**Background**

Owners of above-ground pools want a clean floor without hoses, mains leads or an hour with a pole. Our brand sells pool accessories through retailers and has them made under contract. We need a cordless pool cleaning robot at the entry level: put it in, leave it, lift it out, empty it.

**Goals**

- Clean flat floors of up to 50 m², at depths to 1.5 m, alone. It turns back at walls; random coverage is acceptable.
- Run 60 minutes on a charge.
- Hold 1.8 litres of wet debris. The owner can see from outside how full it is.
- Keep back sand of 0.2 mm, and silt of 0.1 mm when the owner wants it.
- Open, empty and rinse without tools.
- Be recoverable from the pool's edge without getting in.

**Constraints**

- Volume: 50,000 a year.
- Cost: at most USD 45 ex works with battery, without charger.
- Size: at most 350 mm across and 200 mm high, for our standard carton.
- Mass: at most 3.2 kg, empty and dry.
- Electrical parts sealed to IP68 at 1.5 m. No more than 12 V anywhere.
- It charges from our stock charger, 8.4 V and 1.5 A, within 6 hours. The charger's plug fits a keyed socket of 9 x 16 mm with two 2 mm pins, 7 mm apart.
- Chlorinated water at 10 to 35 °C, and summers in full sun.
- Pool liners are soft vinyl: no metal and no sharp edge may touch them.

---

## What an hour on the floor asks for

The charger fixes a two-cell lithium voltage, 7.4 V nominal. Four 18650 cells, two in series and two in parallel, hold 7.4 V x 4 Ah = 29.6 Wh. An hour therefore leaves less than 30 W for everything. Two cells would give half an hour.

Three loads shape the structure:

- **In the water:** the jet's push, and its tendency to tip the robot.
- **On paving:** 2.7 kg of robot and 1.8 kg of debris, 44 N on two wheels.
- **Lifted by the top:** the full lower half, about 30 N, hangs from the clips.

## One motor or several

The pump must run anyway. The question is whether its water can also drive and turn the robot.

| Choice | Option | Result |
|---|---|---|
| Drive | **Pump jet pushes, wheels run free** | 27 W, one sealed shaft |
| | Pump and two 5 W wheel motors | 37 W: 48 minutes from the same pack, and two more shaft seals |
| Turning back | **Jet head turned by the pump's swirl** | mouldings and a spring |
| | Servo on the head | a second motor and sealed shaft, against the cost aim |
| | Two fixed spouts and a diverter | returns along the same line |
| Battery place | **Under the motor** | pod 97 mm across at its foot |
| | Beside the central motor | pod at least 120 mm across, with the pack's 195 g off centre |

The cost aim settles the first two choices.

## A dry pod in a flooded body

Only a central pod is sealed; everything else floods. The pod hangs from the top and enters a well in the tray. Debris lies in the ring around it, under the filters.

The ring-shaped room is about 2.5 litres. Wheel arches, castor bays, ballast and inlets take some 0.65, which leaves about 1.85. The tray is clear polycarbonate, so its contents show.

Trapped air matters: 340 cm³ would cancel 3.3 N, the robot's lowest estimated weight in water. Two chimneys lead air from under the shell into the dome, and vent holes let it out.

## Moving water, and the robot with it

Water enters two floor slots of 60 x 16.5 mm. At an estimated 87 l/min it passes them at 1.45 l/s / 1,980 mm² = 0.73 m/s. Silicone flaps close the slots when the pump stops. Slit rubber blades, 1.5 mm off the floor, sweep a strip 218 mm wide.

At 0.05 bar the flow carries 7.3 W. With 40% assumed for the impeller, the shaft needs 18 W, or 0.04 N m at 4,400 rpm. That is the motor's rating; the board's 5 A limit allows 0.056 N m. The 44 mm impeller sits directly on the motor shaft, with about 0.9 mm around its tips. A cross pin drives it.

If the jet fills the spout's 1,080 mm² evenly, it leaves at 1.35 m/s and pushes with 2.0 N. A swirling, uneven jet may reach 2.6 N. I use the low figure for travel and the high one for tipping. At 12 m/min the body's drag is about 0.5 x 1,000 kg/m³ x (0.2 m/s)² x 0.04 m² = 0.8 N, with a drag factor of 1.

## Staying down and upright

Four steel weights total 0.43 kg and press down with 3.7 N in water. The robot's whole weight in water is estimated at 3.3 to 3.7 N, so without them it would not sink.

At a wall the jet acts 102 mm above the point of contact: 2.6 N x 102 mm = 0.27 N m. The leading castor touches down 105 mm from the centre, so 3.3 N resists with 0.35 N m.

The 85 mm main wheels carry the robot, and the castor rollers stand 0.15 mm clear until it tips. The wheels run on hollow acetal pins with 0.2 mm of play a side and no seals. The castors swing freely, so the robot can reverse and yaw.

## Turning the head without a motor

The swirl always tries to turn the head, with an estimated 0.026 N m against 0.011 of friction. A hinged vane decides when it may:

1. With the pump on, the jet lays the vane forward. Its tail meets one of two opposed lugs in the dome.
2. At a wall, or after 40 s without one, the controller stops the pump for a second. A spring swings the tail outward against a 40° ramp, which moves the head past the lug.
3. The pump restarts at 70%, and the head runs half round to the other lug.

The upright blade is 22 x 16.5 mm. At 1.35 m/s it feels about 0.33 N, or 2.7 N mm, against 1.5 from the spring. At 70% flow the same sum gives only 1.3 N mm, so the vane stays up there. Laid down by 60°, the blade has half the height and half the lever: about 0.7 N mm at full flow and 0.3 at 70%, against 3 from the spring. The spring must be far weaker, yet still move the head past the lug; its torque has to be worked out and tested.

## Sealing, power and leads

The pod closes on a 100 x 2.5 mm O-ring, squeezed 22%, with its screws outside the ring. The shaft has a greased two-lip seal. The switch and charging port have silicone covers.

The motor, battery pack, shaft seal, switch, screws and O-rings are bought. A ring-shaped board surrounds the motor. Five sets of leads, no two plugs alike, stay inside the pod. Spare loops let the cup come down far enough to unplug them. No lead crosses a moving joint.

## Materials at 50,000 a year

This volume pays for moulds, so screw bosses, snaps and bearings are formed in the parts.

| Pieces | Material | Process and what it asks |
|---|---|---|
| Tray | clear PC | injection moulding; slides for the wheel arches |
| Dome, pod lid | PC | injection moulding; drafted bores |
| Shell, trim, head | ASA, for sun | injection moulding; slides at clips and vane pin |
| Pod cup, wheels, caps, battery strap, ballast cases | ABS | injection moulding |
| Forks, rollers, clips, wheel pins, glide ring, vane, knob | acetal | injection moulding; slides and snaps |
| Impeller | PA6-GF30 | injection moulding; blades must not overlap |
| Treads, brushes | TPE | treads overmoulded and keyed through the wheels; brushes moulded |
| Filters | PP, polyester mesh | frame moulded round die-cut cloth |
| Flaps, boot, port cover | silicone | pressed; undercuts strip out |
| Ballast | 316 stainless | sawn bar, drilled |
| Water contacts; charging pins | 316; brass, gilt | cold headed |
| Vane spring | 316 wire | coiled |
| Board | FR4 | etched and populated |
| Battery pad; float | foam | die-cut; pressed |

## Building and emptying it

The pod is built and closed first, then the head on its dome. The dome is screwed to the shell from below, then the pod to the dome. The tray takes brushes, flaps, ballast, castors and wheels, then the two filters.

The owner opens four clips and lifts the top off, pod included. The fine filter must stay in, or the open frame from the box take its place, because the shell's ribs and the pod's fins hold the standard one down only through one of them. The open frame is a second fine filter with its cloth punched out. The head's base unscrews for cleaning the vane.

## Check against the brief

The model that follows lacks three changes asked for in this text: the weaker vane spring, battery cells of more than 2 Ah, and hooks on the clips with enough lap for the worst fit. All three hold up its release, and so does the false press of the switch that must be ruled out. The open frame and the pole's hook, which lie loose in the box, aren't drawn.

| Target | Verdict |
|---|---|
| 50 m², alone | Missed with the present spring: turning back needs the vane to lie down at 70% flow. Coverage to be tested: 12 m/min x 218 mm sweeps the area three times an hour, but the path is random |
| Depth 1.5 m | To be tested, with the seals |
| 60 minutes | Met by estimate, but only when new: with 0.5 W for the board, 29.6 Wh / 27.5 W = 65 minutes. A tenth of lost capacity leaves 58, so the pack needs cells of more than 2 Ah |
| 1.8 litres, visible | Visible through the clear tray. The volume is in doubt: about 1.85 brimful is 3% over, on estimates, and has to be measured in the model; flow with a full tray to be tested |
| 0.2 and 0.1 mm | Both held back by the meshes, 150 and 70 µm; leakage past the frames to be tested. The owner has the choice: without the fine filter, suction could lift the other by 5 mm, so an open frame of the same height comes in the box, to take the fine one's place |
| No tools | Met: four clips free the tray and filters, and the knob frees the head, whose vane can then be rinsed from below and through the spout. Only taking the vane out needs a screwdriver |
| Recovery from the edge | Open until the pole's hook is drawn and the buyer has said whether owners have a pool pole: in mid-pool the float on its 2 m cord can lie out of reach by hand. A blunt plastic hook for the pole comes in the box. The pole must reach √(50 m² / π) = 4 m, the middle of a round pool |
| 50,000 a year | Met: one shift of 2,000 hours a year gives each mould 2.4 minutes a robot, and walls of 2.5 mm take about one; pieces that a robot has four of need moulds with at least two cavities |
| USD 45 | Not costed yet; it decided the single motor. Parts, mouldings and assembly have to be priced before release |
| 350 x 200 mm | Met: 318 over the wheels' corners, 175 high |
| 3.2 kg | Met by estimate: 2.7 kg |
| IP68 | To be tested |
| 12 V | Met: 8.4 V at most |
| Charger, 6 hours | Socket of 9 x 16 mm and 2 mm pins 7 mm apart, as asked; the plug's key, depth and polarity must come from the buyer. 4 Ah / 1.5 A = 2.7 hours, or 3.3 with cells of 2.5 Ah, plus the taper; to be tested |
| Chlorine, heat and sun | To be tested: shell and head are ASA, but the dome and tray are polycarbonate, the wheels ABS, and the clips and the head's knob acetal, which stand sun less well; these are moulded in UV-stabilised grades. The motor leaves 27 - 18 = 9 W of heat in the pod, and the controller stops the pump when the pack reaches 55 °C: the pack's rise in 35 °C water has to be worked out |
| Liner | Met. On the floor: rubber treads and brushes, crowned plastic rollers. At the wall the shell's lower edge touches the liner, and the clips stand 0.8 mm proud of the shell; left square, these edges could cut it. The shell's is rounded to 0.5 mm, the tray's beside it to 0.4, and the upright edges of the clips and of the tray next to them to 1 mm |

Weak spots, all still open:

- Nothing senses where the head stands, so after a missed swing the robot can push at the same wall for up to 40 s, until the next pause. Unless the buyer agrees to the wait, it needs a magnet in the head and a sensor for it in the pod.
- At 1.5 m, water presses on the switch boot with about 7 N. Part of that reaches a button that needs about 5 N; a false press must be ruled out: that part has to be calculated, and a stiffer button fitted if it nears 5 N.
- The flaps also hold water in, so the robot is heavier than its dry mass until it drains. If the buyer minds, the tray needs a meshed drain.
- The clips' grip depends on the scatter of three mouldings. A full tray could drop on someone's feet, so the hooks need enough lap to hold it at the worst fit, worked out from the tolerances and pull-tested.

design.py (build123d, millimetres) builds the pieces and their assembly, and ends with product, the parts list, where each made piece names the folder of its shop programs. Its other words: bodies: what moves as one, the first standing still; joins: how the copies of a body hold; joints: a tree, each at 0 in the pose drawn; after: joints that move first; holds_by: the pair that keeps a setting, or hand, or load; stops: copies that meet at the end of a range; rolls: how it runs on the floor; springs: their two ends; cables: drawn only; order: each copy with the way it comes from, and how far; show: about six seconds of the product at work; comes_out: pulls right out; along: threaded on before the wire is fixed; beside: lies by the product; in_place: wound, tied or threaded where it sits; limbs: a latch, tab or flap that bends as part of its piece; carries: the load of its use; yearly: how many are made in a year; spec: the ratings, loads, sizes and flows of such a product; turn: leaves its place by turning; drives: what moves each axis; tools: tool points with their payload. Part 1 of 3:

FILE: design.py
"""Cordless jet-driven pool cleaner, 310 x 175. X runs along the main axles, Y is the way of travel."""
from functools import cache
from math import acos, atan2, cos, degrees, hypot, radians, sin, tan

from build123d import *


DRAFT, FINE_DRAFT = 1.0, 0.6  # degrees: on walls; on ribs, bores and deep cores
SHUT_OFF = 3.5  # degrees, where the halves of a tool shut on each other
WALL = 2.5
CORNER = 1  # inside corners between walls
PLAY = 0.2  # a side, on moulded running fits
BODY_R, HEIGHT, SEAM_Z = 155, 175, 56
PILOT = {2.2: 1.7, 2.9: 2.4, 4.2: 3.4}  # cored holes for thread-forming screws
CLEAR = {2.2: 2.5, 2.9: 3.3, 4.2: 4.6}
BOSS_D = 6.6

# Tray: sections are (radius, height, corner radius)
FLOOR_Z, LIP_Z = 10, 58.5
FLOOR_TOP = FLOOR_Z + WALL
TRAY_OUTSIDE = [(143.5, FLOOR_Z, 2), (144.3, 21, 12), (153.9, 36.5, 14), (154.8, SEAM_Z, 0.4), (152.9, SEAM_Z), (152.85, LIP_Z)]
RIM_PLAY = 0.85  # a side, between the tray's lip and the shell: the pod centres the top, and both rims may scatter
LEDGE_R, LEDGE_Z, LEDGE_LAP = 150.4, 52, 1  # the standard filter shuts on a ledge that runs unbroken round the tray
TRAY_INSIDE = [(152, LIP_Z), (151.85, LEDGE_Z), (LEDGE_R, LEDGE_Z), (150.1, 34.9, 12), (141.8, 21.7, 14), (141.2, FLOOR_TOP)]
TRAY_ENVELOPE = [(142.3, FLOOR_Z + 1), (143, 21.3), (152.6, 36.8), (152.7, LIP_Z), (152.2, 92)]  # where humps end
WELL_R, WELL_OUT_R, WELL_SPIGOT_R, WELL_LIP_R, WELL_Z, WELL_RIBS = 52, 55.2, 53.3, 47.3, 62, 8
SEAT_GAP = 0.03  # where the top shuts on the tray beside its rim: at the well's lip and over the wheel arches
ARCH_X, ARCH_R, ARCH_WALL, ARCH_FLARE, ARCH_SPLAY = 119, 44.5, 2.2, 1.8, 4
ARCH_BACK, ARCH_PANEL_W, ARCH_RIB_PITCH = ARCH_X - 3.2, 35, 10
STUB_D, STUB_L, THRUST_D, THRUST_L = 10, 17, 20, 3.5
SWIVEL_Y = 118
POCKET_R, POCKET_Z, POCKET_FLARE = 28, 33, [(130, 20), (62, 150)]  # neck (y, radius), and a point on the flare
ROOF_ARC = 36  # degrees of the tray's wall that a bay's roof meets
STEM_D, STEM_BOSS_D, STEM_BOSS_Z = 9.6, 14.4, 52
FINGERS, FINGER_SLOT, FINGER_BORE = 4, 1.4, 8.2  # the boss is slotted, and its fingers close in under the stem's head
FINGER_ROOT_Z = 36.5
INLET_X, INLET_Y, INLET_L, INLET_W, INLET_Z = 49, 70, 60, 16.5, 26
BRUSH_OFFSET, BRUSH_L, BRUSH_ROOT_W, BRUSH_ROOT_H = 13.8, 120, 5.4, 5
BRUSH_BLADE, BRUSH_GAP, BRUSH_SLITS, BRUSH_SLIT_W, BRUSH_MIDDLE_W = 1.6, 1.5, 8, 1.2, 3
BRUSH_BARB = 0.35
FLAP_L, FLAP_W, FLAP_T = 68, 30, 1.5
FLAP_STUD_D, FLAP_STUD_L, FLAP_BARB_D, FLAP_STUD_PITCH, FLAP_BOSS_W = 3.2, 2, 4.4, 22, 8.4
BALLAST_R, BALLAST_ANGLE = 124.8, 22  # to each side of a guide wheel
BALLAST_D, BALLAST_H, BALLAST_BORE = 28, 24, 8
CASE_R, CASE_OFFSET, CASE_H, CASE_FOOT, CASE_WALL = 17, 2.8, 26, 1, 1.4  # the case swells outward from its weight, into the corner between bay and wall
CLIP_ANGLES = (45, 135, 225, 315)
CATCH_W, CATCH_RIB, CATCH_RIB_Z, CATCH_BACK = 28, 3, 26, 145.4
BAR_IN, BAR_OUT, BAR_Z = 150, 152.5, 52
BAR_LEAD_W, BAR_LEAD_H = 1.6, 0.8  # the chamfer that leads a clip's hook under the bar
SHELL_GATE_ANGLE, GATE_POCKET = CLIP_ANGLES[0] + 6.5, 0.7  # pockets take the scars of the shell's and the head's gates

# Main wheels: z runs outward from the tread's inner edge
WHEEL_R, WHEEL_W, WHEEL_X = 42.5, 30, 123.5
TREAD_EDGE_R, FACE_R, ACCENT_R, RIM_R = 40.6, 33, 35.5, 36.7
NOTCHES, NOTCH_W, NOTCH_L, NOTCH_R = 24, 4.4, 11, 41
TREAD_KEYS, TREAD_KEY_W = 6, 3
CAP_D, CAP_SEAT_Z, CAP_HOOK_R, CAP_HOOK_W, CAP_BARB = 29.6, 22, 13.6, 5, 0.6
AXLE_D = 14

# Guide wheels: the origin is on the floor under the swivel
ROLLER_R, ROLLER_W, TRAIL, ROLLER_PIN_D, ROLLER_PIN_L = 14, 10.5, 13, 4, 24
ROLLER_Z = ROLLER_R + 0.15  # the main wheels carry the robot, and the high jet tips it onto the leading roller
FORK_W, FORK_GAP, FORK_EYE_R, FORK_TAIL, FORK_NOSE, FORK_Z = 29, 12, 6, 23.5, 6, 29.7
FORK_HOLES = (10.5, 19)
STEM_TIP_D, STEM_TIP_Z, STEM_HEAD_D, STEM_HEAD_Z = 4.6, 58.5, 9.2, 53.2

# Filters
FILTER_R, FILTER_SIDE, FILTER_EAR, FILTER_NOTCH_R = 141.5, 105, 60, 26
FILTER_WALL, FILTER_PLATE, FILTER_BAR, FILTER_RIM = 2, 3, 5.5, 7.5
FILTER_Z, DECK_Z, FLANGE_Z, FLANGE_R = 64.5, 59.5, LEDGE_Z + FILTER_WALL, LEDGE_R + LEDGE_LAP
FILTER_RING_R, FILTER_BORE_R, DECK_INSET, FILTER_PLAY = 61, 54.8, 2.6, 0.3
HOOD_R, HOOD_Y, HOOD_Z = 24, 128.5, 69
GATE_FLAT_Y = 148.6  # flats on the flange's corners keep the gate's scar off the tray
MESH_T, MESH_LAP, MESH_DEPTH = 0.3, 2.5, 1.3
HOLD_ANGLES, FINS, FIN_START = (30, 60, 77, 103, 120, 150), 6, 30  # ribs of the shell and fins of the pod hold the filters down against the suction

# Shell
SHOULDER = (154.3, 94.5)
TRIM_OUT, TRIM_IN, TRIM_T, TRIM_GAP = (147.6, 100.4), (141.4, 105), 2.2, 0.8  # gap in degrees
TRIM_PEGS, TRIM_PEG_D, TRIM_BOSS_Z, TRIM_HEAD_D, TRIM_HEAD_H = (12, 45, 78), 2.8, 94.5, 5, 1.3  # staked under the shell
CREASE_R, TOP_Z, SHELL_ARCH_R = 110, 109, 46
CLIP_W, CLIP_Z, CLIP_WINDOW_Z, CLIP_RANGE = 26.5, 27, 82, (-1, 120)
HINGE_R, HINGE_Z, KNUCKLE_R, CLIP_PIN_D, CLIP_PIN_L, CLIP_KNURL_D = 151.5, 75.5, 3.8, 2.5, 33, 2.7
HOOK_L, HOOK_NOSE, HOOK_T, HOOK_ANGLE, HOOK_FLEX = 6.2, 0.6, 0.95, 20, 6
CORD_R, CORD_ANGLE, CORD_D = 122, -71, 2.5
PANEL_R, PANEL_START, PANEL_ARC, PANEL_DEPTH = 135, -65, 40, 0.3  # the sunk field for a label
DOME_SCREW_R, DOME_RIB_R, CORD_BOSS_D, CORD_BOSS_Z = 112, 106, 8, 101.5
CHIMNEY_ANGLE, CHIMNEY_W, CHIMNEY_Z = 105, 14, 106  # two ways for the air under the shell into the dome

# Dome
LOBES, LOBE_AT, LOBE_Z, LOBE_R, LOBE_HALF_W = 12, 68, 110, 28, 17
COLLAR_AT, COLLAR_R, COLLAR_TOP_R, COLLAR_Z = 80, 22, 12, 116
BELL_R, NECK_R, DOME_Z, DOME_FOOT_Z, DOME_FLANGE_R = 87, 66.5, 143.5, 96, 117
THROAT_R, THROAT_Z, THROAT_TOP = 23, 131, 147.5
POST_D, POST_WEB_Z, POST_TOP, INSERT_D, INSERT_L = 10, 155, 167.6, 5, 8  # for a heat-set insert M4
TROUGH_IN, TROUGH_OUT, TROUGH_Z, DRAIN_D, VENT_R, VENT_D = 40, 56, 136.5, 3, 36, 2.5
LUG_Y, LUG_TIP, LUG_ROOT, RAMP_TIP, RAMP_ANGLE = 46.2, 1, 1.6, (-1.3, 49.8), 40  # the escapement's teeth in the trough

# Jet head: plans are (height, radius, half width of the spout)
HEAD_Z, HEAD_WALL, HEAD_SEAM_Z, HEAD_TOP = 144.5, 2, 163, 172
HEAD_FORM = [(146.5, 57.3, 27.5), (152, 56.8, 27.2), (158, 55.3, 26.5), (163, 52.6, 25.4), (167.5, 48.6, 23.6), (171.2, 44, 21.3)]
SPOUT_L, SPOUT_BLEND, HEAD_BASE_R, BASE_SEAM = 84, 14, 59, 61
SPOUT_SEAM = 58  # upright
DISH_R, DISH_Z, KNOB_D = 25, 167, 27
HEAD_SCREW_R, GLIDE_R = 23.5, 27.5
BASE_SCREW_R, BASE_SCREW_ANGLES, BASE_SCREW_Z, BASE_BOSS_Z = 46, (45, 135, 270), 147, 149
HEAD_REST = 6  # degrees past a lug, where the head lies with the pump off
KNOB_HUB_D, KNOB_SKIRT_Z, KNOB_BOLT_Z, KNOB_BOLT_L = 13.4, 0.6, 2.2, 10  # heights above the post
VANE_Y, VANE_Z, VANE_W, VANE_H, VANE_T, VANE_RANGE = 48, 150.3, 22, 16.5, 2, 60
VANE_TAIL, VANE_TAIL_D, VANE_HUB_D, VANE_PIN_D, VANE_PIN_HOLE, VANE_PIN_L = 11.5, 3, 5, 2, 1.96, 36  # the tail hangs plumb at half the range
SPRING_WIRE, SPRING_D, SPRING_TURNS, SPRING_PITCH, SPRING_PRELOAD = 0.4, 6, 9, 0.7, 65  # mean diameter; preload in degrees
SPRING_FOOT, SPRING_LEAN, SPRING_BEND, SPRING_HOOK = 8, 20, 0.8, 4
CHEEKS_X, CHEEK_T = (-11.3, 19.5), 2.6  # inner faces; the spring lies between the blade and the further cheek

# Pod, seen from below
POD_Z, POD_R = 11, 48.5
SWITCH_X, SWITCH_DISH_D, BOOT_D = 27.5, 37, 31
PORT_X, PORT_EDGE, PORT_BAY_R, PORT_BAY_W, PORT_Z, PORT_STRAP_X, PORT_STRAP_W = -37.5, -30.5, 45.5, 50, 15, -11.5, 9.5
SOCKET_L, SOCKET_W, SOCKET_Z, PORT_PITCH, PORT_PIN_D, PORT_SCREW_X = 9, 16, 25, 7, 2, -17
# Pod, inside
SWITCH_SEAT_Z, BOOT_LIP, BOOT_SQUEEZE, BOOT_NUB_D, PORT_SQUEEZE = 21, 1.7, 0.4, 10, 0.5
SWITCH_LAND_R, SWITCH_LAND_Z = 11.6, SWITCH_SEAT_Z - BOOT_LIP + BOOT_SQUEEZE
SHIM_BORE, SHIM_D, SHIM_T = 20, 28, 1  # DIN 988
SWITCH_Z = SWITCH_LAND_Z - SHIM_T
POTTING_L, POTTING_W, POTTING_H = 5.6, 13, 3.5
JOINT_Z, POD_TOP_R, POD_SCREW_R, LID_T, LID_Z, LAMP_POST_D, LAMP_POST_Z = 96, 49.8, 59, 3, 108.5, 14, 124
FIN_R, FIN_T, KEY_L = 60.5, 2.2, 3
ORING_BORE, ORING_CORD, ORING_GROOVE = 100, 2.5, (3.4, 1.95)
MOTOR_Z, MOTOR_D, MOTOR_L, MOTOR_BOSS_D, MOTOR_BOSS_H, MOTOR_HOLES = 120, 35.8, 50, 13, 4.5, 25  # 545 can
MOTOR_TABS, MOTOR_TAB_L, MOTOR_TAIL, MOTOR_THREAD_L, SHAFT_D = 23.6, 4, 3, 4.5, 3.175
MOTOR_SCREW_L, MOTOR_SCREW_COLLAR = 6, 7.5  # DIN 967
SEAL_D, SEAL_W, SEAL_Z, SEAL_GRIP = 10, 4, MOTOR_Z + 6, 0.25
SCREW_SEAL, SCREW_GLAND_D, SCREW_GLAND_H = (3, 1), 5.4, 0.78  # O-ring: bore and cord
IMPELLER_D, IMPELLER_Z, HUB_D, HUB_H, BLADES, BLADE_SWEEP, BLADE_RISE, BLADE_T = 44, SEAL_Z + SEAL_W + 1.5, 11, 9, 3, 70, 5, 2
DRIVE_PIN_D, DRIVE_PIN_L, DRIVE_PIN_Z = 1.5, 8, 1.25  # its height in the hub
CELL_D, PACK_L, PACK_X, PACK_Z = 19, 71, -2, 23.5  # four 18650 cells at their largest, with sleeve and protection board
PACK_W, PAD_L, PAD_T, PAD_SQUEEZE = 2 * CELL_D, 48, 3, 1.5  # the pad still presses on the smallest pack
STRAP_Y, STRAP_W, STRAP_T, STRAP_HOLE, STRAP_FOOT, STRAP_Z = 22, 10, 2, 26, 11, 27
BOARD_D, BOARD_BORE, BOARD_T, BOARD_Z, BOARD_SCREW_R = 86, 38, 1.6, 88.4, 37
CONTACT_R, CONTACT_ANGLES, CONTACT_D, CONTACT_L, CONTACT_Z = 37, (150, 166), 3, 11, 110.5
VH, XH = (8.5, 4, 9.5, 3.96, 1.7), (5.8, 4.9, 7, 2.5, 1)  # JST: depth, width beyond the poles, height, pitch, hole
PLUGS = {"battery": (VH, 3, 30, 270), "motor": (VH, 2, 30, 90), "switch": (VH, 4, 30, 0), "port": (XH, 2, 31, 190), "contacts": (XH, 3, 25.5, 158)}  # no two alike: series, poles, radius, angle
LOOP_IN, LOOP_OUT, LOOP_Z = 29, 41, 69.5  # spare lead, so that the cup comes down far enough to reach the plugs

FLOAT_D, FLOAT_T, FLOAT_BAR = 96, 14, 24
FLOAT_AT = (175, -185)
CORD_SLACK = [(-15, -70, CORD_D, [1, -0.3, 0]), (75, -20, CORD_D, [0, 1, 0]), (35, 20, 35, [-1, -0.4, 0.3]), (0, 0, FLOAT_T / 2, [0, 0, -1])]  # from the float: place and heading


def lean(height, angle=DRAFT):
    return height * tan(radians(angle))


def polar(radius, angle):
    return radius * cos(radians(angle)), radius * sin(radians(angle))


def around(count, start=0):
    return PolarLocations(0, count, start)


def outline(*corners):
    """A face through corners (u, v) or (u, v, radius)."""
    with BuildSketch() as face:
        Polygon(*[corner[:2] for corner in corners], align=None)
        for u, v, *radius in corners:
            if radius:
                fillet(face.vertices().sort_by_distance((u, v, 0))[0], radius[0])
    return face.sketch


def oblong(length, width, *radius):
    return outline(*[(x * length / 2, y * width / 2, *radius) for x, y in ((-1, -1), (1, -1), (1, 1), (-1, 1))])


def turned(*corners, arc=360):
    """A section of (radius, height) revolved about Z."""
    with BuildPart() as body:
        with BuildSketch(Plane.XZ):
            add(outline(*corners))
        revolve(axis=Axis.Z, revolution_arc=arc)
    return body.part


def drafted(plan, z0, z1, angle=DRAFT):
    """A plan, true at z0, extruded to z1 and narrowing on the way."""
    way = 1 if z1 > z0 else -1
    with BuildPart() as body:
        with BuildSketch(Plane.XY.offset(z0)):
            add(plan)
        extrude(amount=z1 - z0)
        if angle:
            draft(body.faces().filter_by(Plane.XY, reverse=True), Plane((0, 0, z0), z_dir=(0, 0, way)), angle)
    return body.part


def post(d, z0, z1, angle=FINE_DRAFT):
    """A round boss or core pin, d across at z0."""
    return turned((0, z0), (d / 2, z0), (d / 2 - lean(abs(z1 - z0), angle), z1), (0, z1))


def block(x0, x1, y0, y1, z0, z1, angle=FINE_DRAFT, corner=0):
    """A rib, pad or pocket, true to size at z0."""
    radius = (corner,) if corner else ()
    return drafted(outline(*[(x, y, *radius) for x, y in ((x0, y0), (x1, y0), (x1, y1), (x0, y1))]), z0, z1, angle)


def slab(section, width, plane=Plane.XZ):
    """A section extruded to both sides of a plane."""
    with BuildPart() as body:
        with BuildSketch(plane):
            add(section)
        extrude(amount=width / 2, both=True)
    return body.part


def inside_corners(part, z, least=100):
    """The edges where walls stand on the floors, or hang from the roofs, at a height; faces under the least area are left out."""
    flats = [face for face in part.faces().filter_by(Plane.XY).filter_by_position(Axis.Z, z - 0.01, z + 0.01) if face.area > least]
    walls = [(face.edges(), face.center().Z - z) for face in part.faces() if face.geom_type != GeomType.TORUS]
    return [edge for flat in flats for edge in flat.edges() if any(rise * flat.normal_at().Z > 0.01 and edge in edges for edges, rise in walls)]


def u_plan(radius, reach=BODY_R + 10):
    """The U round a guide stem, open outward."""
    with BuildSketch() as plan:
        with BuildLine():
            Polyline((-radius, SWIVEL_Y), (-radius, reach), (radius, reach), (radius, SWIVEL_Y))
            ThreePointArc((radius, SWIVEL_Y), (0, SWIVEL_Y - radius), (-radius, SWIVEL_Y))
        make_face()
    return plan.sketch


# Tray


def arch(radius, x0, x1):
    """A wheel arch along X that flares outward; its legs splay."""
    u, v = polar(radius, ARCH_SPLAY)
    foot = u + lean(v + WHEEL_R - FLOOR_Z / 2, ARCH_SPLAY)
    with BuildSketch() as section:
        with BuildLine():
            Polyline((u, WHEEL_R + v), (foot, FLOOR_Z / 2), (-foot, FLOOR_Z / 2), (-u, WHEEL_R + v))
            ThreePointArc((-u, WHEEL_R + v), (0, WHEEL_R + radius), (u, WHEEL_R + v))
        make_face()
    return Plane.YZ * drafted(section.sketch, x0, x1, -ARCH_FLARE)


def guide_pocket(grow=0):
    """The bay over a guide wheel, which flares round the ballast."""
    (neck, blend), (flare_x, flare_y) = POCKET_FLARE
    r = POCKET_R + grow
    side = [(r, SWIVEL_Y - r, r - 0.5), (r, neck - 0.6 * grow, blend - grow), (flare_x + 2 * grow, flare_y), (flare_x + 2 * grow, BODY_R + 10)]
    with BuildPart() as pocket:
        add(drafted(outline(*side, *[(-x, *rest) for x, *rest in reversed(side)]), FLOOR_Z - 1, POCKET_Z + grow))
        if not grow:
            fillet(pocket.edges().group_by(Axis.Z)[-1], CORNER)
    return pocket.part


def stem_bore():
    """It guides a fork's stem at its foot, and narrows along the fingers."""
    r = STEM_D / 2 + PLAY
    return turned((0, POCKET_Z), (r + 0.4, POCKET_Z), (r, POCKET_Z + 0.4), (r - 0.04, FINGER_ROOT_Z), (FINGER_BORE / 2, STEM_BOSS_Z), (0, STEM_BOSS_Z))


def finger_slot():
    return block(0, STEM_BOSS_D / 2 + 0.5, -FINGER_SLOT / 2, FINGER_SLOT / 2, FINGER_ROOT_Z, STEM_BOSS_Z, -FINE_DRAFT)


def stem_boss():
    """Four fingers that spring 0.5 outward, at 1% of strain, as the stem's head passes."""
    r, foot = STEM_BOSS_D / 2, POCKET_Z + WALL - 0.1
    with BuildPart() as boss:
        add(turned((0, POCKET_Z + 1), (r + 2, POCKET_Z + 1), (r + 2, foot), (r, foot, CORNER), (r - lean(STEM_BOSS_Z - foot, FINE_DRAFT), STEM_BOSS_Z, 1), (0, STEM_BOSS_Z)))
        with around(FINGERS):
            add(finger_slot(), mode=Mode.SUBTRACT)
    return boss.part


def roof_cove():
    """Rounds the corner between the roof of a guide wheel's bay and the tray's wall."""
    roof = POCKET_Z + WALL - 0.1
    section = (LEDGE_R - 3, roof - 1), (LEDGE_R + 1, roof - 1), (LEDGE_R + 1, roof + 3), (LEDGE_R + 0.1, roof + 3), (LEDGE_R - 0.5, roof, 2), (LEDGE_R - 3, roof)
    return Rot(0, 0, 90 - ROOF_ARC / 2) * turned(*section, arc=ROOF_ARC)


def tray_envelope():
    return turned((0, FLOOR_Z + 1), *TRAY_ENVELOPE, (0, TRAY_ENVELOPE[-1][1]))


def arch_outside(grow=0):
    return arch(ARCH_R + ARCH_WALL - 0.2 + grow, ARCH_BACK - 2, BODY_R + 5)


def arch_notch(grow=0):
    """The standard filter's notch for a wheel arch."""
    back, near, far = ARCH_BACK + FILTER_PLAY - grow, ARCH_R + 1.45 + grow, ARCH_R + 2.85 + grow
    return outline((back, -near), (BODY_R + 5, -far), (BODY_R + 5, far), (back, near))


def catch_notch(grow=0):
    """The standard filter's notch for a clip's catch."""
    back, side = CATCH_BACK - 2.3 - grow, CATCH_W / 2 + 2.5 + grow
    return outline((back, -side), (BODY_R + 5, -side), (BODY_R + 5, side), (back, side))


def tray_humps():
    """What rises from the floor of one half of the tray."""
    with BuildPart() as humps:
        add(arch_outside())
        split(bisect_by=Plane((ARCH_BACK, 0, FLOOR_Z), z_dir=(1, 0, -lean(1, 0.8))))
        add(block(ARCH_BACK - 5, ARCH_BACK + 1.4, -ARCH_PANEL_W / 2, ARCH_PANEL_W / 2, SEAM_Z, 2 * WHEEL_R + 10, -FINE_DRAFT), mode=Mode.SUBTRACT)
        add(drafted(arch_notch(LEDGE_LAP), LEDGE_Z, FLOOR_Z + 1, -FINE_DRAFT))
        with GridLocations(0, ARCH_RIB_PITCH, 1, 7):  # ribs that carry the filter
            add(block(ARCH_BACK - 4, ARCH_BACK + 2, -1.05, 1.05, FLOOR_Z + 1, LEDGE_Z))
        add(guide_pocket(WALL))
        add(drafted(u_plan(HOOD_R + 0.3), POCKET_Z + 1, LEDGE_Z))
        add(drafted(u_plan(HOOD_R - 2.3, BODY_R + 20), POCKET_Z + WALL, LEDGE_Z + 1, -DRAFT), mode=Mode.SUBTRACT)
        with Locations(Rot(0, 0, CLIP_ANGLES[0]), Rot(0, 0, CLIP_ANGLES[1])):
            add(drafted(catch_notch(LEDGE_LAP), LEDGE_Z, FLOOR_Z + 1, -FINE_DRAFT))
            add(drafted(catch_notch(-FILTER_PLAY), LEDGE_Z, LIP_Z, FINE_DRAFT))
        with Locations((INLET_X, INLET_Y - BRUSH_OFFSET), (INLET_X, INLET_Y + BRUSH_OFFSET)):
            add(drafted(oblong(BRUSH_L + 4.4, BRUSH_ROOT_W + 4.4), FLOOR_Z + 1, FLOOR_Z + BRUSH_ROOT_H + 2.2))
        add(tray_envelope(), mode=Mode.INTERSECT)
    return humps.part


def wheel_bay(reach=BODY_R + 10):
    with BuildPart() as bay:
        add(arch(ARCH_R, ARCH_X, reach))
        fillet(bay.edges().group_by(Axis.X)[0].sort_by(Axis.Z)[1:], CORNER)
    return bay.part


def catch_bay():
    """The recess behind a clip, under the bar that it hooks."""
    section = outline((CATCH_BACK - 0.8, 18), (BODY_R + 5, 18), (BODY_R + 5, LIP_Z + 1), (BAR_OUT, LIP_Z + 1), (BAR_OUT, SEAM_Z),
                      (BAR_OUT - 0.1, BAR_Z + BAR_LEAD_H), (BAR_OUT - 0.1 - BAR_LEAD_W, BAR_Z), (BAR_IN, BAR_Z), (BAR_IN - 0.1, SEAM_Z), (CATCH_BACK, SEAM_Z))
    with BuildPart() as bay:
        add(slab(section, 2 * CATCH_W))
        add(block(BODY_R - 20, BODY_R + 10, -CATCH_W / 2 - 0.2, CATCH_W / 2 + 0.2, 17, LIP_Z + 2), mode=Mode.INTERSECT)
    return bay.part


def gate_pocket():
    """In the tray's rim beside a clip."""
    return Rot(0, 0, SHELL_GATE_ANGLE) * block(TRAY_OUTSIDE[-2][0] + 0.3, BODY_R + 1, -3.8, 3.2, SEAM_Z + 0.5, SEAM_Z - GATE_POCKET, SHUT_OFF)


FLAP_STUDS = [(k * FLAP_STUD_PITCH, BRUSH_OFFSET) for k in (-1, 0, 1)]  # from the inlet's middle


@cache
def make_tray():
    """The pod shuts the well on the cone of its lip, and the standard filter on the step round its mouth."""
    well_foot, step = WELL_R - lean(WELL_Z - FLOOR_TOP, 0.7), DECK_Z - FILTER_PLATE
    with BuildPart() as cheeks:
        add(block(CATCH_BACK - 1.4, BODY_R - 0.4, -CATCH_W / 2 - CATCH_RIB, CATCH_W / 2 + CATCH_RIB, SEAM_Z - 0.2, CATCH_RIB_Z, corner=1))
        add(tray_envelope(), mode=Mode.SUBTRACT)
    with BuildPart() as channel:
        add(drafted(oblong(BRUSH_L, BRUSH_ROOT_W), FLOOR_Z, FLOOR_Z + BRUSH_ROOT_H, FINE_DRAFT))
        fillet(channel.edges().filter_by(Axis.X).group_by(Axis.Z)[-1], CORNER)
    with BuildPart() as tray:
        add(turned((WELL_LIP_R, FLOOR_Z), *TRAY_OUTSIDE, *TRAY_INSIDE, (WELL_OUT_R, FLOOR_TOP), (WELL_OUT_R - lean(step - FLOOR_TOP, FINE_DRAFT), step), (WELL_SPIGOT_R, step), (WELL_SPIGOT_R - 0.1, WELL_Z),
                   (WELL_R, WELL_Z), (well_foot, FLOOR_TOP, CORNER), (WELL_LIP_R + FLOOR_TOP - POD_Z, FLOOR_TOP), (WELL_LIP_R, POD_Z)))
        with around(WELL_RIBS):
            add(block(POD_R + 0.5, WELL_R + 1.2, -1.2, 1.2, FLOOR_Z + 1, WELL_Z - 3))  # centres the pod
        with around(4, CLIP_ANGLES[0]):
            add(block(WELL_R + 1.3, WELL_OUT_R + 3, -1.1, 1.1, FLOOR_Z + 1, step))  # carries the filter's ring
            add(cheeks.part)
        with around(2):
            add(tray_humps())
            with Locations((INLET_X, INLET_Y)):
                add(drafted(oblong(INLET_L + 4.6, INLET_W + 4.6, 3), FLOOR_Z + 1, INLET_Z))
        fillet(inside_corners(tray, FLOOR_TOP, 1000), CORNER)
        fillet(inside_corners(tray, POCKET_Z + WALL), CORNER)
        fillet(inside_corners(tray, FLOOR_Z + BRUSH_ROOT_H + 2.2), 0.8)
        with around(2):
            add(roof_cove())
            with Locations((0, SWIVEL_Y)):
                add(stem_boss())
            with Locations((INLET_X, INLET_Y)), Locations(*FLAP_STUDS):
                add(block(-FLAP_BOSS_W / 2, FLAP_BOSS_W / 2, -BRUSH_OFFSET + INLET_W / 2 + 0.5, FLAP_BOSS_W / 2, FLOOR_Z + BRUSH_ROOT_H + 1, INLET_Z, corner=1.5))
            with Locations(*[polar(BALLAST_R, 90 + side * BALLAST_ANGLE) for side in (-1, 1)]):
                add(post(BALLAST_BORE - 0.4, FLOOR_Z + 1, FLOOR_TOP + BALLAST_H - 0.1))
                add(post(PILOT[2.9] + 0.05, FLOOR_TOP + BALLAST_H, FLOOR_TOP + BALLAST_H - 9), mode=Mode.SUBTRACT)
                add(post(4.6, FLOOR_Z, FLOOR_TOP + BALLAST_H - 11.5), mode=Mode.SUBTRACT)
        with around(4, CLIP_ANGLES[0]):
            add(catch_bay(), mode=Mode.SUBTRACT)
        with around(2):
            add(wheel_bay(), mode=Mode.SUBTRACT)
            add(guide_pocket(), mode=Mode.SUBTRACT)
            add(gate_pocket(), mode=Mode.SUBTRACT)
            with Locations((INLET_X, INLET_Y)):
                add(drafted(oblong(INLET_L, INLET_W, 1.5), FLOOR_Z, INLET_Z), mode=Mode.SUBTRACT)
                with Locations((0, -BRUSH_OFFSET), (0, BRUSH_OFFSET)):
                    add(channel.part, mode=Mode.SUBTRACT)
                with Locations(*FLAP_STUDS):  # stepped holes, cored through the brush's channel
                    add(post(FLAP_BARB_D + 0.4, FLOOR_Z + BRUSH_ROOT_H - CORNER, INLET_Z - FLAP_STUD_L), mode=Mode.SUBTRACT)
                    add(post(FLAP_STUD_D - 0.1, INLET_Z - FLAP_STUD_L, INLET_Z, 0), mode=Mode.SUBTRACT)
            with Locations((0, SWIVEL_Y)):
                add(stem_bore(), mode=Mode.SUBTRACT)
            with Locations(Plane((ARCH_X, 0, WHEEL_R), x_dir=(0, 1, 0), z_dir=(1, 0, 0))):
                add(post(STUB_D, 0, STUB_L))
                add(turned((THRUST_D / 2 - 2, 0), (THRUST_D / 2, 0), (THRUST_D / 2 - 0.2, THRUST_L), (THRUST_D / 2 - 1.8, THRUST_L)))
                add(post(PILOT[4.2] + 0.1, STUB_L, 0), mode=Mode.SUBTRACT)
    return tray.part


@cache
def make_brush_strip():
    """Its barbed root is pressed into a channel beside the inlet, which grips its flanks and both ends."""
    flank, crest = BRUSH_ROOT_W / 2 + 0.1, BRUSH_ROOT_W / 2 + BRUSH_BARB
    side = [(flank, 0), (flank, 1.2), (crest, 1.3), (flank, 2), (flank, 3), (crest, 3.1), (flank, 3.8), (flank, 4.4), (flank - 0.6, BRUSH_ROOT_H)]
    with BuildPart() as strip:
        add(slab(outline(*side, *[(-y, z) for y, z in reversed(side)]), BRUSH_L + 0.2, Plane.YZ))
        with BuildSketch(Plane.XZ):
            with Locations((0, (BRUSH_GAP - FLOOR_Z) / 2)):
                Rectangle(BRUSH_L - 2 * PLAY, FLOOR_Z - BRUSH_GAP)
            with Locations((0, -FLOOR_Z / 2 - 2)):
                Rectangle(BRUSH_MIDDLE_W, FLOOR_Z, mode=Mode.SUBTRACT)
                with GridLocations(BRUSH_L / BRUSH_SLITS, 0, BRUSH_SLITS - 1, 1):
                    Rectangle(BRUSH_SLIT_W, FLOOR_Z, mode=Mode.SUBTRACT)
        extrude(amount=BRUSH_BLADE / 2, both=True)
    return strip.part


FLAP_ROOT = FLAP_W / 2 - 4.5  # the studs' line, from the flap's middle


@cache
def make_inlet_flap():
    """Its three barbed studs are pushed through the tray's bosses."""
    neck, barb = FLAP_STUD_D / 2, FLAP_BARB_D / 2
    with BuildPart() as flap:
        with BuildSketch():
            RectangleRounded(FLAP_L, FLAP_W, 2)
        extrude(amount=FLAP_T)
        with Locations(*[(x, FLAP_ROOT) for x, _ in FLAP_STUDS]):
            add(turned((0, 0), (neck, 0), (neck, -FLAP_STUD_L), (barb, -FLAP_STUD_L), (barb, -FLAP_STUD_L - 0.6), (1, -FLAP_STUD_L - 3.5), (0, -FLAP_STUD_L - 3.5)))
    return flap.part


@cache
def make_ballast_weight():
    with BuildPart() as weight:
        with BuildSketch():
            Circle(BALLAST_D / 2)
            Circle(BALLAST_BORE / 2, mode=Mode.SUBTRACT)
        extrude(amount=BALLAST_H)
    return weight.part


CASE_BACK_R = BALLAST_D / 2 + PLAY + lean(BALLAST_H, FINE_DRAFT) + CASE_WALL


def case_plan(inset=0):
    """About the weight, with x outward: it follows the bay's wall, and the tray's wall flattens it."""
    turn = degrees(acos((CASE_BACK_R - CASE_R) / CASE_OFFSET))
    (x0, y0), (x1, y1) = polar(CASE_BACK_R - inset, turn), polar(CASE_R - inset, turn)
    x1 += CASE_OFFSET
    with BuildSketch() as plan:
        with BuildLine():
            ThreePointArc((x0, y0), (inset - CASE_BACK_R, 0), (x0, -y0))
            Line((x0, -y0), (x1, -y1))
            ThreePointArc((x1, -y1), (CASE_OFFSET + CASE_R - inset, 0), (x1, y1))
            Line((x1, y1), (x0, y0))
        make_face()
        with Locations((-BALLAST_R, 0)):
            Circle(BALLAST_R + CASE_BACK_R - inset, mode=Mode.INTERSECT)
        fillet(plan.vertices().group_by(Axis.X)[-1], 6 - inset)
    return plan.sketch


@cache
def make_ballast_case():
    """One screw draws its pad down on the weight, and the tray's wall keeps it from turning."""
    with BuildPart() as room:
        add(drafted(case_plan(CASE_WALL), CASE_FOOT, CASE_H - CASE_WALL, FINE_DRAFT))
        fillet(room.edges().group_by(Axis.Z)[-1], 0.9)
    with BuildPart() as case:
        add(drafted(case_plan(), CASE_FOOT, CASE_H, FINE_DRAFT))
        fillet(case.edges().group_by(Axis.Z)[-1], 0.9 + CASE_WALL)
        add(room.part, mode=Mode.SUBTRACT)
        add(post(BALLAST_BORE + 6, CASE_H - CASE_WALL, BALLAST_H, 60))
        add(post(CLEAR[2.9], BALLAST_H, CASE_H, 0), mode=Mode.SUBTRACT)
    return case.part


# Main wheels

RIM_IN_R, RIM_Z, ACCENT_Z = ACCENT_R - 0.6, 1.5, WHEEL_W - 1.2
HUB_END, STUB_END = ARCH_X + THRUST_L + 0.3 - WHEEL_X, ARCH_X + STUB_L - WHEEL_X
PIN_HEAD_R, PIN_HEAD_Z = 10, CAP_SEAT_Z + 0.3
CAP_UNDER, CAP_CATCH_Z = WHEEL_W - 0.8, CAP_SEAT_Z - 2.05


def tread_key():
    """A strip of tread that runs inside the rim and through the face to the ring there."""
    return block(FACE_R + 0.2, RIM_IN_R + 1, -TREAD_KEY_W / 2, TREAD_KEY_W / 2, ACCENT_Z + 0.5, 0)


@cache
def make_wheel():
    bore, recess = AXLE_D / 2 + PLAY, CAP_D / 2 + 0.5
    face_in, under = WHEEL_W - 2.8, CAP_SEAT_Z - 2
    with BuildPart() as wheel:
        add(turned((bore - lean(CAP_SEAT_Z - HUB_END, FINE_DRAFT), HUB_END), (bore + 2.2, HUB_END), (bore + 2.5, under, 0.9), (recess + 2, under, 2), (recess + 2.2, face_in + 1, 1),
                   (RIM_IN_R - 0.3, face_in, 1), (RIM_IN_R, RIM_Z), (RIM_R, RIM_Z), (RIM_R + 0.3, face_in), (RIM_R + 0.3, ACCENT_Z), (RIM_R + 0.25, WHEEL_W + 0.2), (ACCENT_R + 0.45, WHEEL_W + 0.2), (ACCENT_R + 0.4, ACCENT_Z, 0.6),
                   (FACE_R, ACCENT_Z, 0.6), (FACE_R, WHEEL_W + 0.2), (recess + 0.2, WHEEL_W + 1, 0.4), (recess, CAP_SEAT_Z, 1), (bore, CAP_SEAT_Z)))
        with around(TREAD_KEYS, 30):
            add(block(FACE_R + 0.2, RIM_IN_R - 0.6, -TREAD_KEY_W / 2, TREAD_KEY_W / 2, face_in - 1, WHEEL_W, 0), mode=Mode.SUBTRACT)
        with around(2):
            add(block(CAP_HOOK_R - 2.8, CAP_HOOK_R + 0.1, -CAP_HOOK_W / 2 - PLAY, CAP_HOOK_W / 2 + PLAY, under, CAP_SEAT_Z, 0), mode=Mode.SUBTRACT)
    return wheel.part


@cache
def make_tread():
    with BuildPart() as tread:
        with BuildSketch(Plane.XZ):
            with BuildLine():
                Polyline((TREAD_EDGE_R, 0), (RIM_IN_R + 0.1, 0), (RIM_IN_R + 0.1, RIM_Z + 0.5), (RIM_R - 1, RIM_Z + 0.5), (RIM_R - 1, ACCENT_Z - 0.5), (FACE_R - 0.5, ACCENT_Z - 0.5), (FACE_R - 0.5, WHEEL_W), (TREAD_EDGE_R, WHEEL_W))
                ThreePointArc((TREAD_EDGE_R, WHEEL_W), (WHEEL_R, WHEEL_W / 2), (TREAD_EDGE_R, 0))
            make_face()
        revolve(axis=Axis.Z)
        with around(TREAD_KEYS, 30):
            add(tread_key())
        with around(NOTCHES):
            add(block(NOTCH_R, WHEEL_R + 2, -NOTCH_W / 2, NOTCH_W / 2, 0, NOTCH_L, DRAFT), mode=Mode.SUBTRACT)
            add(block(NOTCH_R, WHEEL_R + 2, -NOTCH_W / 2, NOTCH_W / 2, WHEEL_W, WHEEL_W - NOTCH_L, DRAFT), mode=Mode.SUBTRACT)
        add(make_wheel(), mode=Mode.SUBTRACT)
    return tread.part


@cache
def make_wheel_pin():
    """The hollow axle that holds a wheel on the tray's stub."""
    foot, head = ARCH_X - WHEEL_X + 1.5, PIN_HEAD_Z
    with BuildPart() as pin:
        add(turned((STUB_D / 2 + 0.1, foot), (AXLE_D / 2 - 0.6, foot), (AXLE_D / 2 - lean(head - foot, FINE_DRAFT), foot + 0.6), (AXLE_D / 2, head), (PIN_HEAD_R, head), (PIN_HEAD_R, head + 2), (4.9, head + 2),
                   (4.7, STUB_END + WALL), (CLEAR[4.2] / 2, STUB_END + WALL), (CLEAR[4.2] / 2, STUB_END), (STUB_D / 2 + 0.11 - lean(STUB_L, FINE_DRAFT), STUB_END)))
    return pin.part


@cache
def make_wheel_cap():
    """Its barbs slope both ways: they hold 17 N, and a blade prises it off the wheel's screw."""
    under, catch = CAP_UNDER, CAP_CATCH_Z
    with BuildPart() as cap:
        add(turned((0, under), (CAP_D / 2, under), (CAP_D / 2, WHEEL_W + 1, 0.6), (11, WHEEL_W + 1.5), (10.6, WHEEL_W + 1.1), (0, WHEEL_W + 1.3)))
        with around(2):
            hook = outline((CAP_HOOK_R - 1.4, under + 0.5), (CAP_HOOK_R - 1.2, catch - 2.9), (CAP_HOOK_R - 0.3, catch - 2.9), (CAP_HOOK_R + CAP_BARB + 0.1, catch - CAP_BARB - 0.3),
                           (CAP_HOOK_R + CAP_BARB + 0.1, catch - CAP_BARB), (CAP_HOOK_R, catch + 0.1), (CAP_HOOK_R, under + 0.5))
            with BuildPart(mode=Mode.PRIVATE) as arm:
                add(slab(hook, 2 * CAP_HOOK_W))
                add(block(0, CAP_D, -CAP_HOOK_W / 2, CAP_HOOK_W / 2, under + 0.5, catch - 3), mode=Mode.INTERSECT)
            add(arm.part)
        with around(2, 90):  # legs that seat it
            add(block(CAP_HOOK_R - 1.5, CAP_HOOK_R, -5, 5, under + 0.5, CAP_SEAT_Z))
    return cap.part


# Guide wheels


def fork_arm_plan(inset=0):
    """An arm from the side, in (y, z)."""
    r, top, front, back = FORK_EYE_R - inset, FORK_Z + (1 if inset == 0 else -inset), FORK_NOSE - inset, -FORK_NOSE - 2 + 2 * inset

    def touch(y, side):
        way = atan2(top - ROLLER_Z, y - TRAIL) + side * acos(r / hypot(top - ROLLER_Z, y - TRAIL))
        return TRAIL + r * cos(way), ROLLER_Z + r * sin(way)

    with BuildSketch() as plan:
        with BuildLine():
            Polyline(touch(front, -1), (front, top), (back, top), touch(back, 1))
            ThreePointArc(touch(back, 1), (TRAIL, ROLLER_Z - r), touch(front, -1))
        make_face()
    return plan.sketch


def fork_gap():
    return block(-FORK_GAP / 2 - 0.2, FORK_GAP / 2 + 0.2, -FORK_W, FORK_W, 0, FORK_Z)

def fork_pocket():
    """The hollow in an arm's outer side."""
    return Plane.YZ * drafted(fork_arm_plan(2), FORK_W / 2, FORK_GAP / 2 + 2.6)


@cache
def make_guide_fork():
    """A castor that swings all round. Its stem snaps into the tray's boss with 15 N, and the boss's fingers close in under the square ledge of its head."""
    top, neck, head = FORK_Z + WALL, FINGER_BORE / 2 - PLAY, STEM_HEAD_D / 2
    with BuildPart() as fork:
        add(Plane.YZ * drafted(fork_arm_plan(), -FORK_W / 2, FORK_W / 2, 0))
        add(fork_gap(), mode=Mode.SUBTRACT)
        add(drafted(outline((-FORK_W / 2, -FORK_TAIL, 9), (FORK_W / 2, -FORK_TAIL, 9), (FORK_W / 2, FORK_NOSE), (-FORK_W / 2, FORK_NOSE)), FORK_Z, top, 0))
        add(fork_pocket(), mode=Mode.SUBTRACT)
        add(mirror(fork_pocket(), Plane.YZ, mode=Mode.PRIVATE), mode=Mode.SUBTRACT)
        add(turned((0, top), (FORK_NOSE - 0.1, top), (FORK_NOSE - 0.1, POCKET_Z), (STEM_D / 2, POCKET_Z), (STEM_D / 2 - 0.04, FINGER_ROOT_Z), (neck, STEM_BOSS_Z + PLAY),
                   (head, STEM_BOSS_Z + PLAY), (head, STEM_HEAD_Z), (STEM_TIP_D / 2, STEM_TIP_Z, 0.6), (0, STEM_TIP_Z)))
        add(turned((0, FORK_Z), (2.3, FORK_Z), (1.5, STEM_TIP_Z - 3), (0, STEM_TIP_Z - 3)), mode=Mode.SUBTRACT)
        with Locations(*[(0, -y) for y in FORK_HOLES]):
            add(post(7, FORK_Z, FORK_Z - 2))
            add(post(3.5, FORK_Z - 2, top), mode=Mode.SUBTRACT)
        with Locations(Plane((0, TRAIL, ROLLER_Z), x_dir=(0, 1, 0), z_dir=(1, 0, 0))):
            add(post(2 * FORK_EYE_R - 3.5, FORK_GAP / 2 + 2, FORK_W / 2))
            add(post(2 * FORK_EYE_R - 3.5, -FORK_GAP / 2 - 2, -FORK_W / 2))
            Cylinder(ROLLER_PIN_D / 2 - 0.04, FORK_W + 2, mode=Mode.SUBTRACT)
    return fork.part


@cache
def make_guide_roller():
    half, bore, rim = ROLLER_W / 2, ROLLER_PIN_D / 2 + 0.15, ROLLER_R - 4
    with BuildPart() as roller:
        with BuildSketch(Plane.XZ):
            with BuildLine():
                Polyline((rim + 1, half), (rim, half), (rim - 0.2, 1.2), (bore + 2.2, 1.2), (bore + 2, half + 0.4), (bore + 0.06, half + 0.4), (bore, 0), (ROLLER_R, 0))
                TangentArc((ROLLER_R, 0), (rim + 1, half), tangent=(-0.02, 1))
            make_face()
        revolve(axis=Axis.Z)
        with around(4, 45):
            add(block(bore + 1, rim + 0.5, -0.7, 0.7, 0, half - 1.2))
        mirror(about=Plane.XY)
    return roller.part


# Filters


def filter_plan(inset=0, rim=None, ears=True):
    """The filter's outline between the wheel arches and round the hoods."""
    with BuildSketch() as plan:
        Circle(FILTER_R - (rim or inset))
        with around(2):
            with Locations((FILTER_SIDE - inset, 0)):
                Rectangle(BODY_R, 2 * (FILTER_EAR + inset if ears else BODY_R), align=(Align.MIN, Align.CENTER), mode=Mode.SUBTRACT)
            add(u_plan(FILTER_NOTCH_R + inset), mode=Mode.SUBTRACT)
    return plan.sketch


def filter_windows(inset=0):
    with BuildSketch() as windows:
        add(filter_plan(inset + FILTER_BAR, inset + FILTER_RIM, ears=False))
        Circle(FILTER_RING_R, mode=Mode.SUBTRACT)
        with Locations(Rot(0, 0, 0), Rot(0, 0, 90)):
            Rectangle(2 * BODY_R, FILTER_BAR, mode=Mode.SUBTRACT)
    return windows.sketch


def mesh_plan(inset=0):
    """One cloth for all four windows; the frame keys through its holes."""
    with BuildSketch() as cloth:
        add(filter_plan(inset + FILTER_BAR - MESH_LAP, inset + FILTER_RIM - MESH_LAP, ears=False))
        Circle(FILTER_RING_R - MESH_LAP, mode=Mode.SUBTRACT)
        with PolarLocations(FILTER_RING_R + 13, 4), GridLocations(10, 0, 2, 1):
            Circle(1.5, mode=Mode.SUBTRACT)
    return cloth.sketch


FINE_MESH_Z, STANDARD_MESH_Z = FILTER_Z - MESH_DEPTH - MESH_T, DECK_Z - MESH_DEPTH - MESH_T


@cache
def make_fine_mesh():
    with BuildPart() as mesh:
        extrude(mesh_plan(), MESH_T)
    return mesh.part


@cache
def make_standard_mesh():
    with BuildPart() as mesh:
        extrude(mesh_plan(DECK_INSET), MESH_T)
    return mesh.part


@cache
def make_fine_filter():
    under = FILTER_Z - FILTER_PLATE
    with BuildPart() as frame:
        add(drafted(filter_plan(), FLANGE_Z, FILTER_Z))
        add(drafted(filter_plan(FILTER_WALL), FLANGE_Z, under), mode=Mode.SUBTRACT)
        add(post(2 * (FILTER_BORE_R + FILTER_WALL + 0.6), under, DECK_Z))
        add(post(2 * FILTER_BORE_R + 1.4, FILTER_Z, DECK_Z, 6), mode=Mode.SUBTRACT)
        with around(4, CLIP_ANGLES[0]):  # nibs that centre it on the well
            add(block(WELL_SPIGOT_R + FILTER_PLAY, FILTER_BORE_R + 1.5, -0.9, 0.9, DECK_Z, FILTER_Z))
        extrude(Plane.XY.offset(under) * filter_windows(), FILTER_PLATE, mode=Mode.SUBTRACT)
        with Locations((0, 0, FINE_MESH_Z)):
            add(make_fine_mesh(), mode=Mode.SUBTRACT)
    return frame.part


def hood(inset=0):
    """The hood over a guide stem, open outward."""
    r = HOOD_R - inset
    section = [(0, FLANGE_Z - FILTER_WALL), (r, FLANGE_Z - FILTER_WALL), (r - 0.3, HOOD_Z - inset, 3.5 - inset), (0, HOOD_Z - inset)]
    with BuildPart() as body:
        with Locations(Location((0, SWIVEL_Y, 0), (0, 0, 180))):
            add(turned(*section, arc=180))
        with BuildSketch(Plane.XZ.offset(-SWIVEL_Y)):
            add(outline(*section))
            mirror(about=Plane.YZ)
        extrude(amount=SWIVEL_Y - BODY_R - 5)
    return body.part


def hood_mouth():
    """All that lies in front of a hood and above the flange."""
    rake = lean(HOOD_Z + 1 - FLANGE_Z, SHUT_OFF) / 2
    return slab(outline((HOOD_Y + rake, FLANGE_Z), (BODY_R + 9, FLANGE_Z), (BODY_R + 9, HOOD_Z + 1), (HOOD_Y - rake, HOOD_Z + 1)), 2 * HOOD_R + 2, Plane.YZ)


@cache
def make_standard_filter():
    """Its flange lies on the tray's ledge, and a rim under it centres it there."""
    seat, under, rim = LEDGE_Z, DECK_Z - FILTER_PLATE, LEDGE_R - FILTER_PLAY - 0.05
    with BuildPart() as frame:
        add(turned((0, seat), (rim - 1.7, seat), (rim - 1.6, seat - 2.8), (rim - 0.1, seat - 2.8), (rim, seat), (FLANGE_R, seat), (FLANGE_R, FLANGE_Z), (0, FLANGE_Z)))
        with around(2):
            add(drafted(arch_notch(), FLANGE_Z, seat), mode=Mode.SUBTRACT)
            add(drafted(arch_notch(LEDGE_LAP + FILTER_PLAY), seat, seat - 3, -DRAFT), mode=Mode.SUBTRACT)
            add(block(-HOOD_R - 0.5, HOOD_R + 0.5, FILTER_R, BODY_R, seat, seat - 3, 0), mode=Mode.SUBTRACT)
            add(hood())
            add(hood_mouth(), mode=Mode.SUBTRACT)
            add(hood(FILTER_WALL), mode=Mode.SUBTRACT)
            add(block(-2 * HOOD_R, 2 * HOOD_R, GATE_FLAT_Y, BODY_R, seat, FLANGE_Z, 0), mode=Mode.SUBTRACT)
        add(turned((FLANGE_R, seat - 1), (BODY_R + 15, seat - 1), (BODY_R + 15, FLANGE_Z), (FLANGE_R, FLANGE_Z)), mode=Mode.SUBTRACT)
        with around(4, CLIP_ANGLES[0]):
            add(drafted(catch_notch(), FLANGE_Z, seat), mode=Mode.SUBTRACT)
            add(drafted(catch_notch(LEDGE_LAP + FILTER_PLAY), seat, seat - 3, -DRAFT), mode=Mode.SUBTRACT)
        add(drafted(filter_plan(DECK_INSET), FLANGE_Z, DECK_Z))
        add(drafted(filter_plan(DECK_INSET + FILTER_WALL), seat, under), mode=Mode.SUBTRACT)
        add(post(2 * (WELL_SPIGOT_R + FILTER_PLAY), under, DECK_Z, 0), mode=Mode.SUBTRACT)
        extrude(Plane.XY.offset(under) * filter_windows(DECK_INSET), FILTER_PLATE, mode=Mode.SUBTRACT)
        with Locations((0, 0, STANDARD_MESH_Z)):
            add(make_standard_mesh(), mode=Mode.SUBTRACT)
    return frame.part


# Shell, trim and clips


def trim_section(inset=0, rise=0):
    """The trim strip's section; the groove's is the same, higher."""
    (r0, z0), (r1, z1) = TRIM_IN, TRIM_OUT
    fall = inset * (z0 - z1) / (r1 - r0)
    return [(r0 + inset, z0 - fall - TRIM_T), (r1 - inset, z1 + fall - TRIM_T), (r1 - inset, z1 + fall + rise), (r0 + inset, z0 - fall + rise)]


TRIM_R, TRIM_SEAT_Z = (TRIM_IN[0] + TRIM_OUT[0]) / 2, (TRIM_IN[1] + TRIM_OUT[1]) / 2 - TRIM_T
DOME_SEAT_Z = DOME_FOOT_Z + WALL
LOBE_START = 180 / LOBES
MID_WALL = [(SHOULDER[0] - 1.5, SHOULDER[1] - 0.5), (TRIM_OUT[0] + 1.9, TRIM_OUT[1] - 2.9), (TRIM_OUT[0], TRIM_OUT[1] - 3.2), (TRIM_IN[0] - 1, TRIM_IN[1] - 2.4), (TRIM_IN[0] - 2, TRIM_IN[1] - 1), (CREASE_R, TOP_Z - 1.3), (0, TOP_Z - 1.3)]


def scallops(gap):
    """The plan of the dome's foot."""
    with BuildSketch() as plan:
        Circle(BELL_R + gap)
        with PolarLocations(COLLAR_AT, LOBES, LOBE_START):
            Circle(COLLAR_R + gap)
    return plan.sketch


def clip_pin_seat(reach=BODY_R + 5):
    """The notch that a clip's knurled pin is pressed into; it only widens toward its slide."""
    grip, mouth = CLIP_PIN_D / 2 - 0.03, CLIP_KNURL_D / 2 + 0.3
    with BuildSketch() as notch:
        with Locations((HINGE_R, HINGE_Z)):
            Circle(grip)
            add(outline((0, -grip), (1.8, -grip), (BODY_R - HINGE_R, -mouth), (reach - HINGE_R, -mouth), (reach - HINGE_R, mouth), (BODY_R - HINGE_R, mouth), (1.8, grip), (0, grip)))
    return slab(notch.sketch, CLIP_PIN_L + 0.4)


def clip_window(reach=BODY_R + 5):
    return block(HINGE_R - 2, reach, -CLIP_W / 2 - 0.6, CLIP_W / 2 + 0.6, SEAM_Z - 1, CLIP_WINDOW_Z)


def wheel_cut_outs():
    with BuildPart() as cut_outs, Locations((0, 0, WHEEL_R)):
        Cylinder(SHELL_ARCH_R, 2 * BODY_R + 10, rotation=(0, 90, 0))
    return cut_outs.part


def arch_rebate():
    """Where a wheel arch of the tray enters the skirt."""
    with BuildPart() as rebate:
        add(arch_outside(SEAT_GAP))
        add(turned((0, SEAM_Z), *[(r + RIM_PLAY, z) for r, z in TRAY_ENVELOPE[-2:]], (0, TRAY_ENVELOPE[-1][1])), mode=Mode.INTERSECT)
    return rebate.part


@cache
def make_shell():
    (r0, z0), (r1, z1) = TRIM_IN, TRIM_OUT
    skirt_in, rebate = BODY_R - WALL, TRAY_OUTSIDE[-2][0] + RIM_PLAY + 0.1
    window, back = CLIP_W / 2 + 0.3, HINGE_R - KNUCKLE_R - 1.2
    under = [(skirt_in - 0.7, SHOULDER[1] - 1.2), (r1 + 1.2, z1 - 3.6), (r1 + 0.9, z1 - 5.6), (r0 - 1.8, z0 - 3.6), (r0 - 2.2, z0 - 2.2), (126, 105.4, 60), (CREASE_R, TOP_Z - 2.7), (BELL_R - 2, TOP_Z - 2.2)]
    crown = [(CREASE_R, TOP_Z), (126, 107.9, 60), (r0 - 0.8, z0 + 0.6)]
    with BuildPart() as panel, Locations(Rot(0, 0, PANEL_START)):
        add(turned(*[(r, z - PANEL_DEPTH, *blend) for r, z, *blend in crown], (r0, TOP_Z + 1), (CREASE_R, TOP_Z + 1), arc=PANEL_ARC))
        add(turned((CREASE_R + 1, SEAM_Z), (PANEL_R, SEAM_Z), (PANEL_R, HEIGHT), (CREASE_R + 1, HEIGHT)), mode=Mode.INTERSECT)
    with BuildPart() as shell:
        add(turned((BELL_R - 2, TOP_Z + 0.4), (CREASE_R - 1, TOP_Z - 0.4), *crown[:-1], (*crown[-1], 1), (r1, z1), (*SHOULDER, 1), (BODY_R, SEAM_Z, 0.5),
                   (rebate, SEAM_Z), (rebate - 0.1, LIP_Z + 0.3), (skirt_in - 0.1, LIP_Z + 0.3), *under))
        add(panel.part, mode=Mode.SUBTRACT)
        with BuildPart(mode=Mode.PRIVATE) as ribs:
            with around(4, CLIP_ANGLES[0]):
                add(block(back - 2.4, BODY_R + 5, -window - 3, window + 3, TOP_Z, LIP_Z + SEAT_GAP))
            with around(2), Locations(*[Rot(0, 0, a) for a in HOLD_ANGLES]):  # ribs that hold the filters down
                add(block(FILTER_R - 5, BODY_R + 5, -1, 1, TOP_Z, FILTER_Z))
            with PolarLocations(DOME_SCREW_R, 6):
                add(post(BOSS_D + 0.2, TOP_Z, DOME_SEAT_Z))
            add(turned((DOME_RIB_R - 0.8, TOP_Z), (DOME_RIB_R - 0.68, DOME_SEAT_Z), (DOME_RIB_R + 0.68, DOME_SEAT_Z), (DOME_RIB_R + 0.8, TOP_Z)))  # shuts on the dome's flange
            with around(2, CHIMNEY_ANGLE):  # the chimneys' cheeks stand in notches of the flange, and key the dome
                add(block(COLLAR_AT + COLLAR_R - 4, DOME_RIB_R + 1.5, -CHIMNEY_W / 2, CHIMNEY_W / 2, TOP_Z, DOME_FOOT_Z))
                add(block(COLLAR_AT, DOME_RIB_R + 3, 1.8 - CHIMNEY_W / 2, CHIMNEY_W / 2 - 1.8, DOME_FOOT_Z - 1, TOP_Z + 1), mode=Mode.SUBTRACT)
            with around(4, CLIP_ANGLES[0]), Locations(*[polar(TRIM_R, a) for a in TRIM_PEGS]):
                add(post(TRIM_HEAD_D + 1.6, TOP_Z, TRIM_BOSS_Z))
            with Locations(polar(CORD_R, CORD_ANGLE)):  # takes the knot of the float's cord
                add(post(CORD_BOSS_D, TOP_Z, CORD_BOSS_Z))
            add(turned((0, SEAM_Z), (BODY_R - 1.8, SEAM_Z), *MID_WALL), mode=Mode.INTERSECT)
        add(ribs.part)
        with around(4, CLIP_ANGLES[0]):
            add(block(back - 0.5, HINGE_R + 0.2, -window - 0.3, window + 0.3, SEAM_Z, SHOULDER[1] - 1.5), mode=Mode.SUBTRACT)
            add(clip_window(), mode=Mode.SUBTRACT)
            add(clip_pin_seat(), mode=Mode.SUBTRACT)
            with Locations(Rot(0, 0, TRIM_GAP / 2)):
                add(turned(*trim_section(0, 3), arc=90 - TRIM_GAP), mode=Mode.SUBTRACT)
            with Locations(*[polar(TRIM_R, a) for a in TRIM_PEGS]):
                add(post(TRIM_PEG_D + PLAY, TRIM_SEAT_Z + 2, TRIM_BOSS_Z, 0), mode=Mode.SUBTRACT)
        add(wheel_cut_outs(), mode=Mode.SUBTRACT)
        with around(2):
            add(arch_rebate(), mode=Mode.SUBTRACT)
        add(drafted(scallops(0.35), DOME_FOOT_Z - 1, TOP_Z + 1), mode=Mode.SUBTRACT)
        with PolarLocations(DOME_SCREW_R, 6):
            add(post(PILOT[2.9], DOME_SEAT_Z, TOP_Z - 2.3), mode=Mode.SUBTRACT)
        with Locations(polar(CORD_R, CORD_ANGLE)):
            add(post(CORD_D + 1, CORD_BOSS_Z, TOP_Z), mode=Mode.SUBTRACT)
    return shell.part
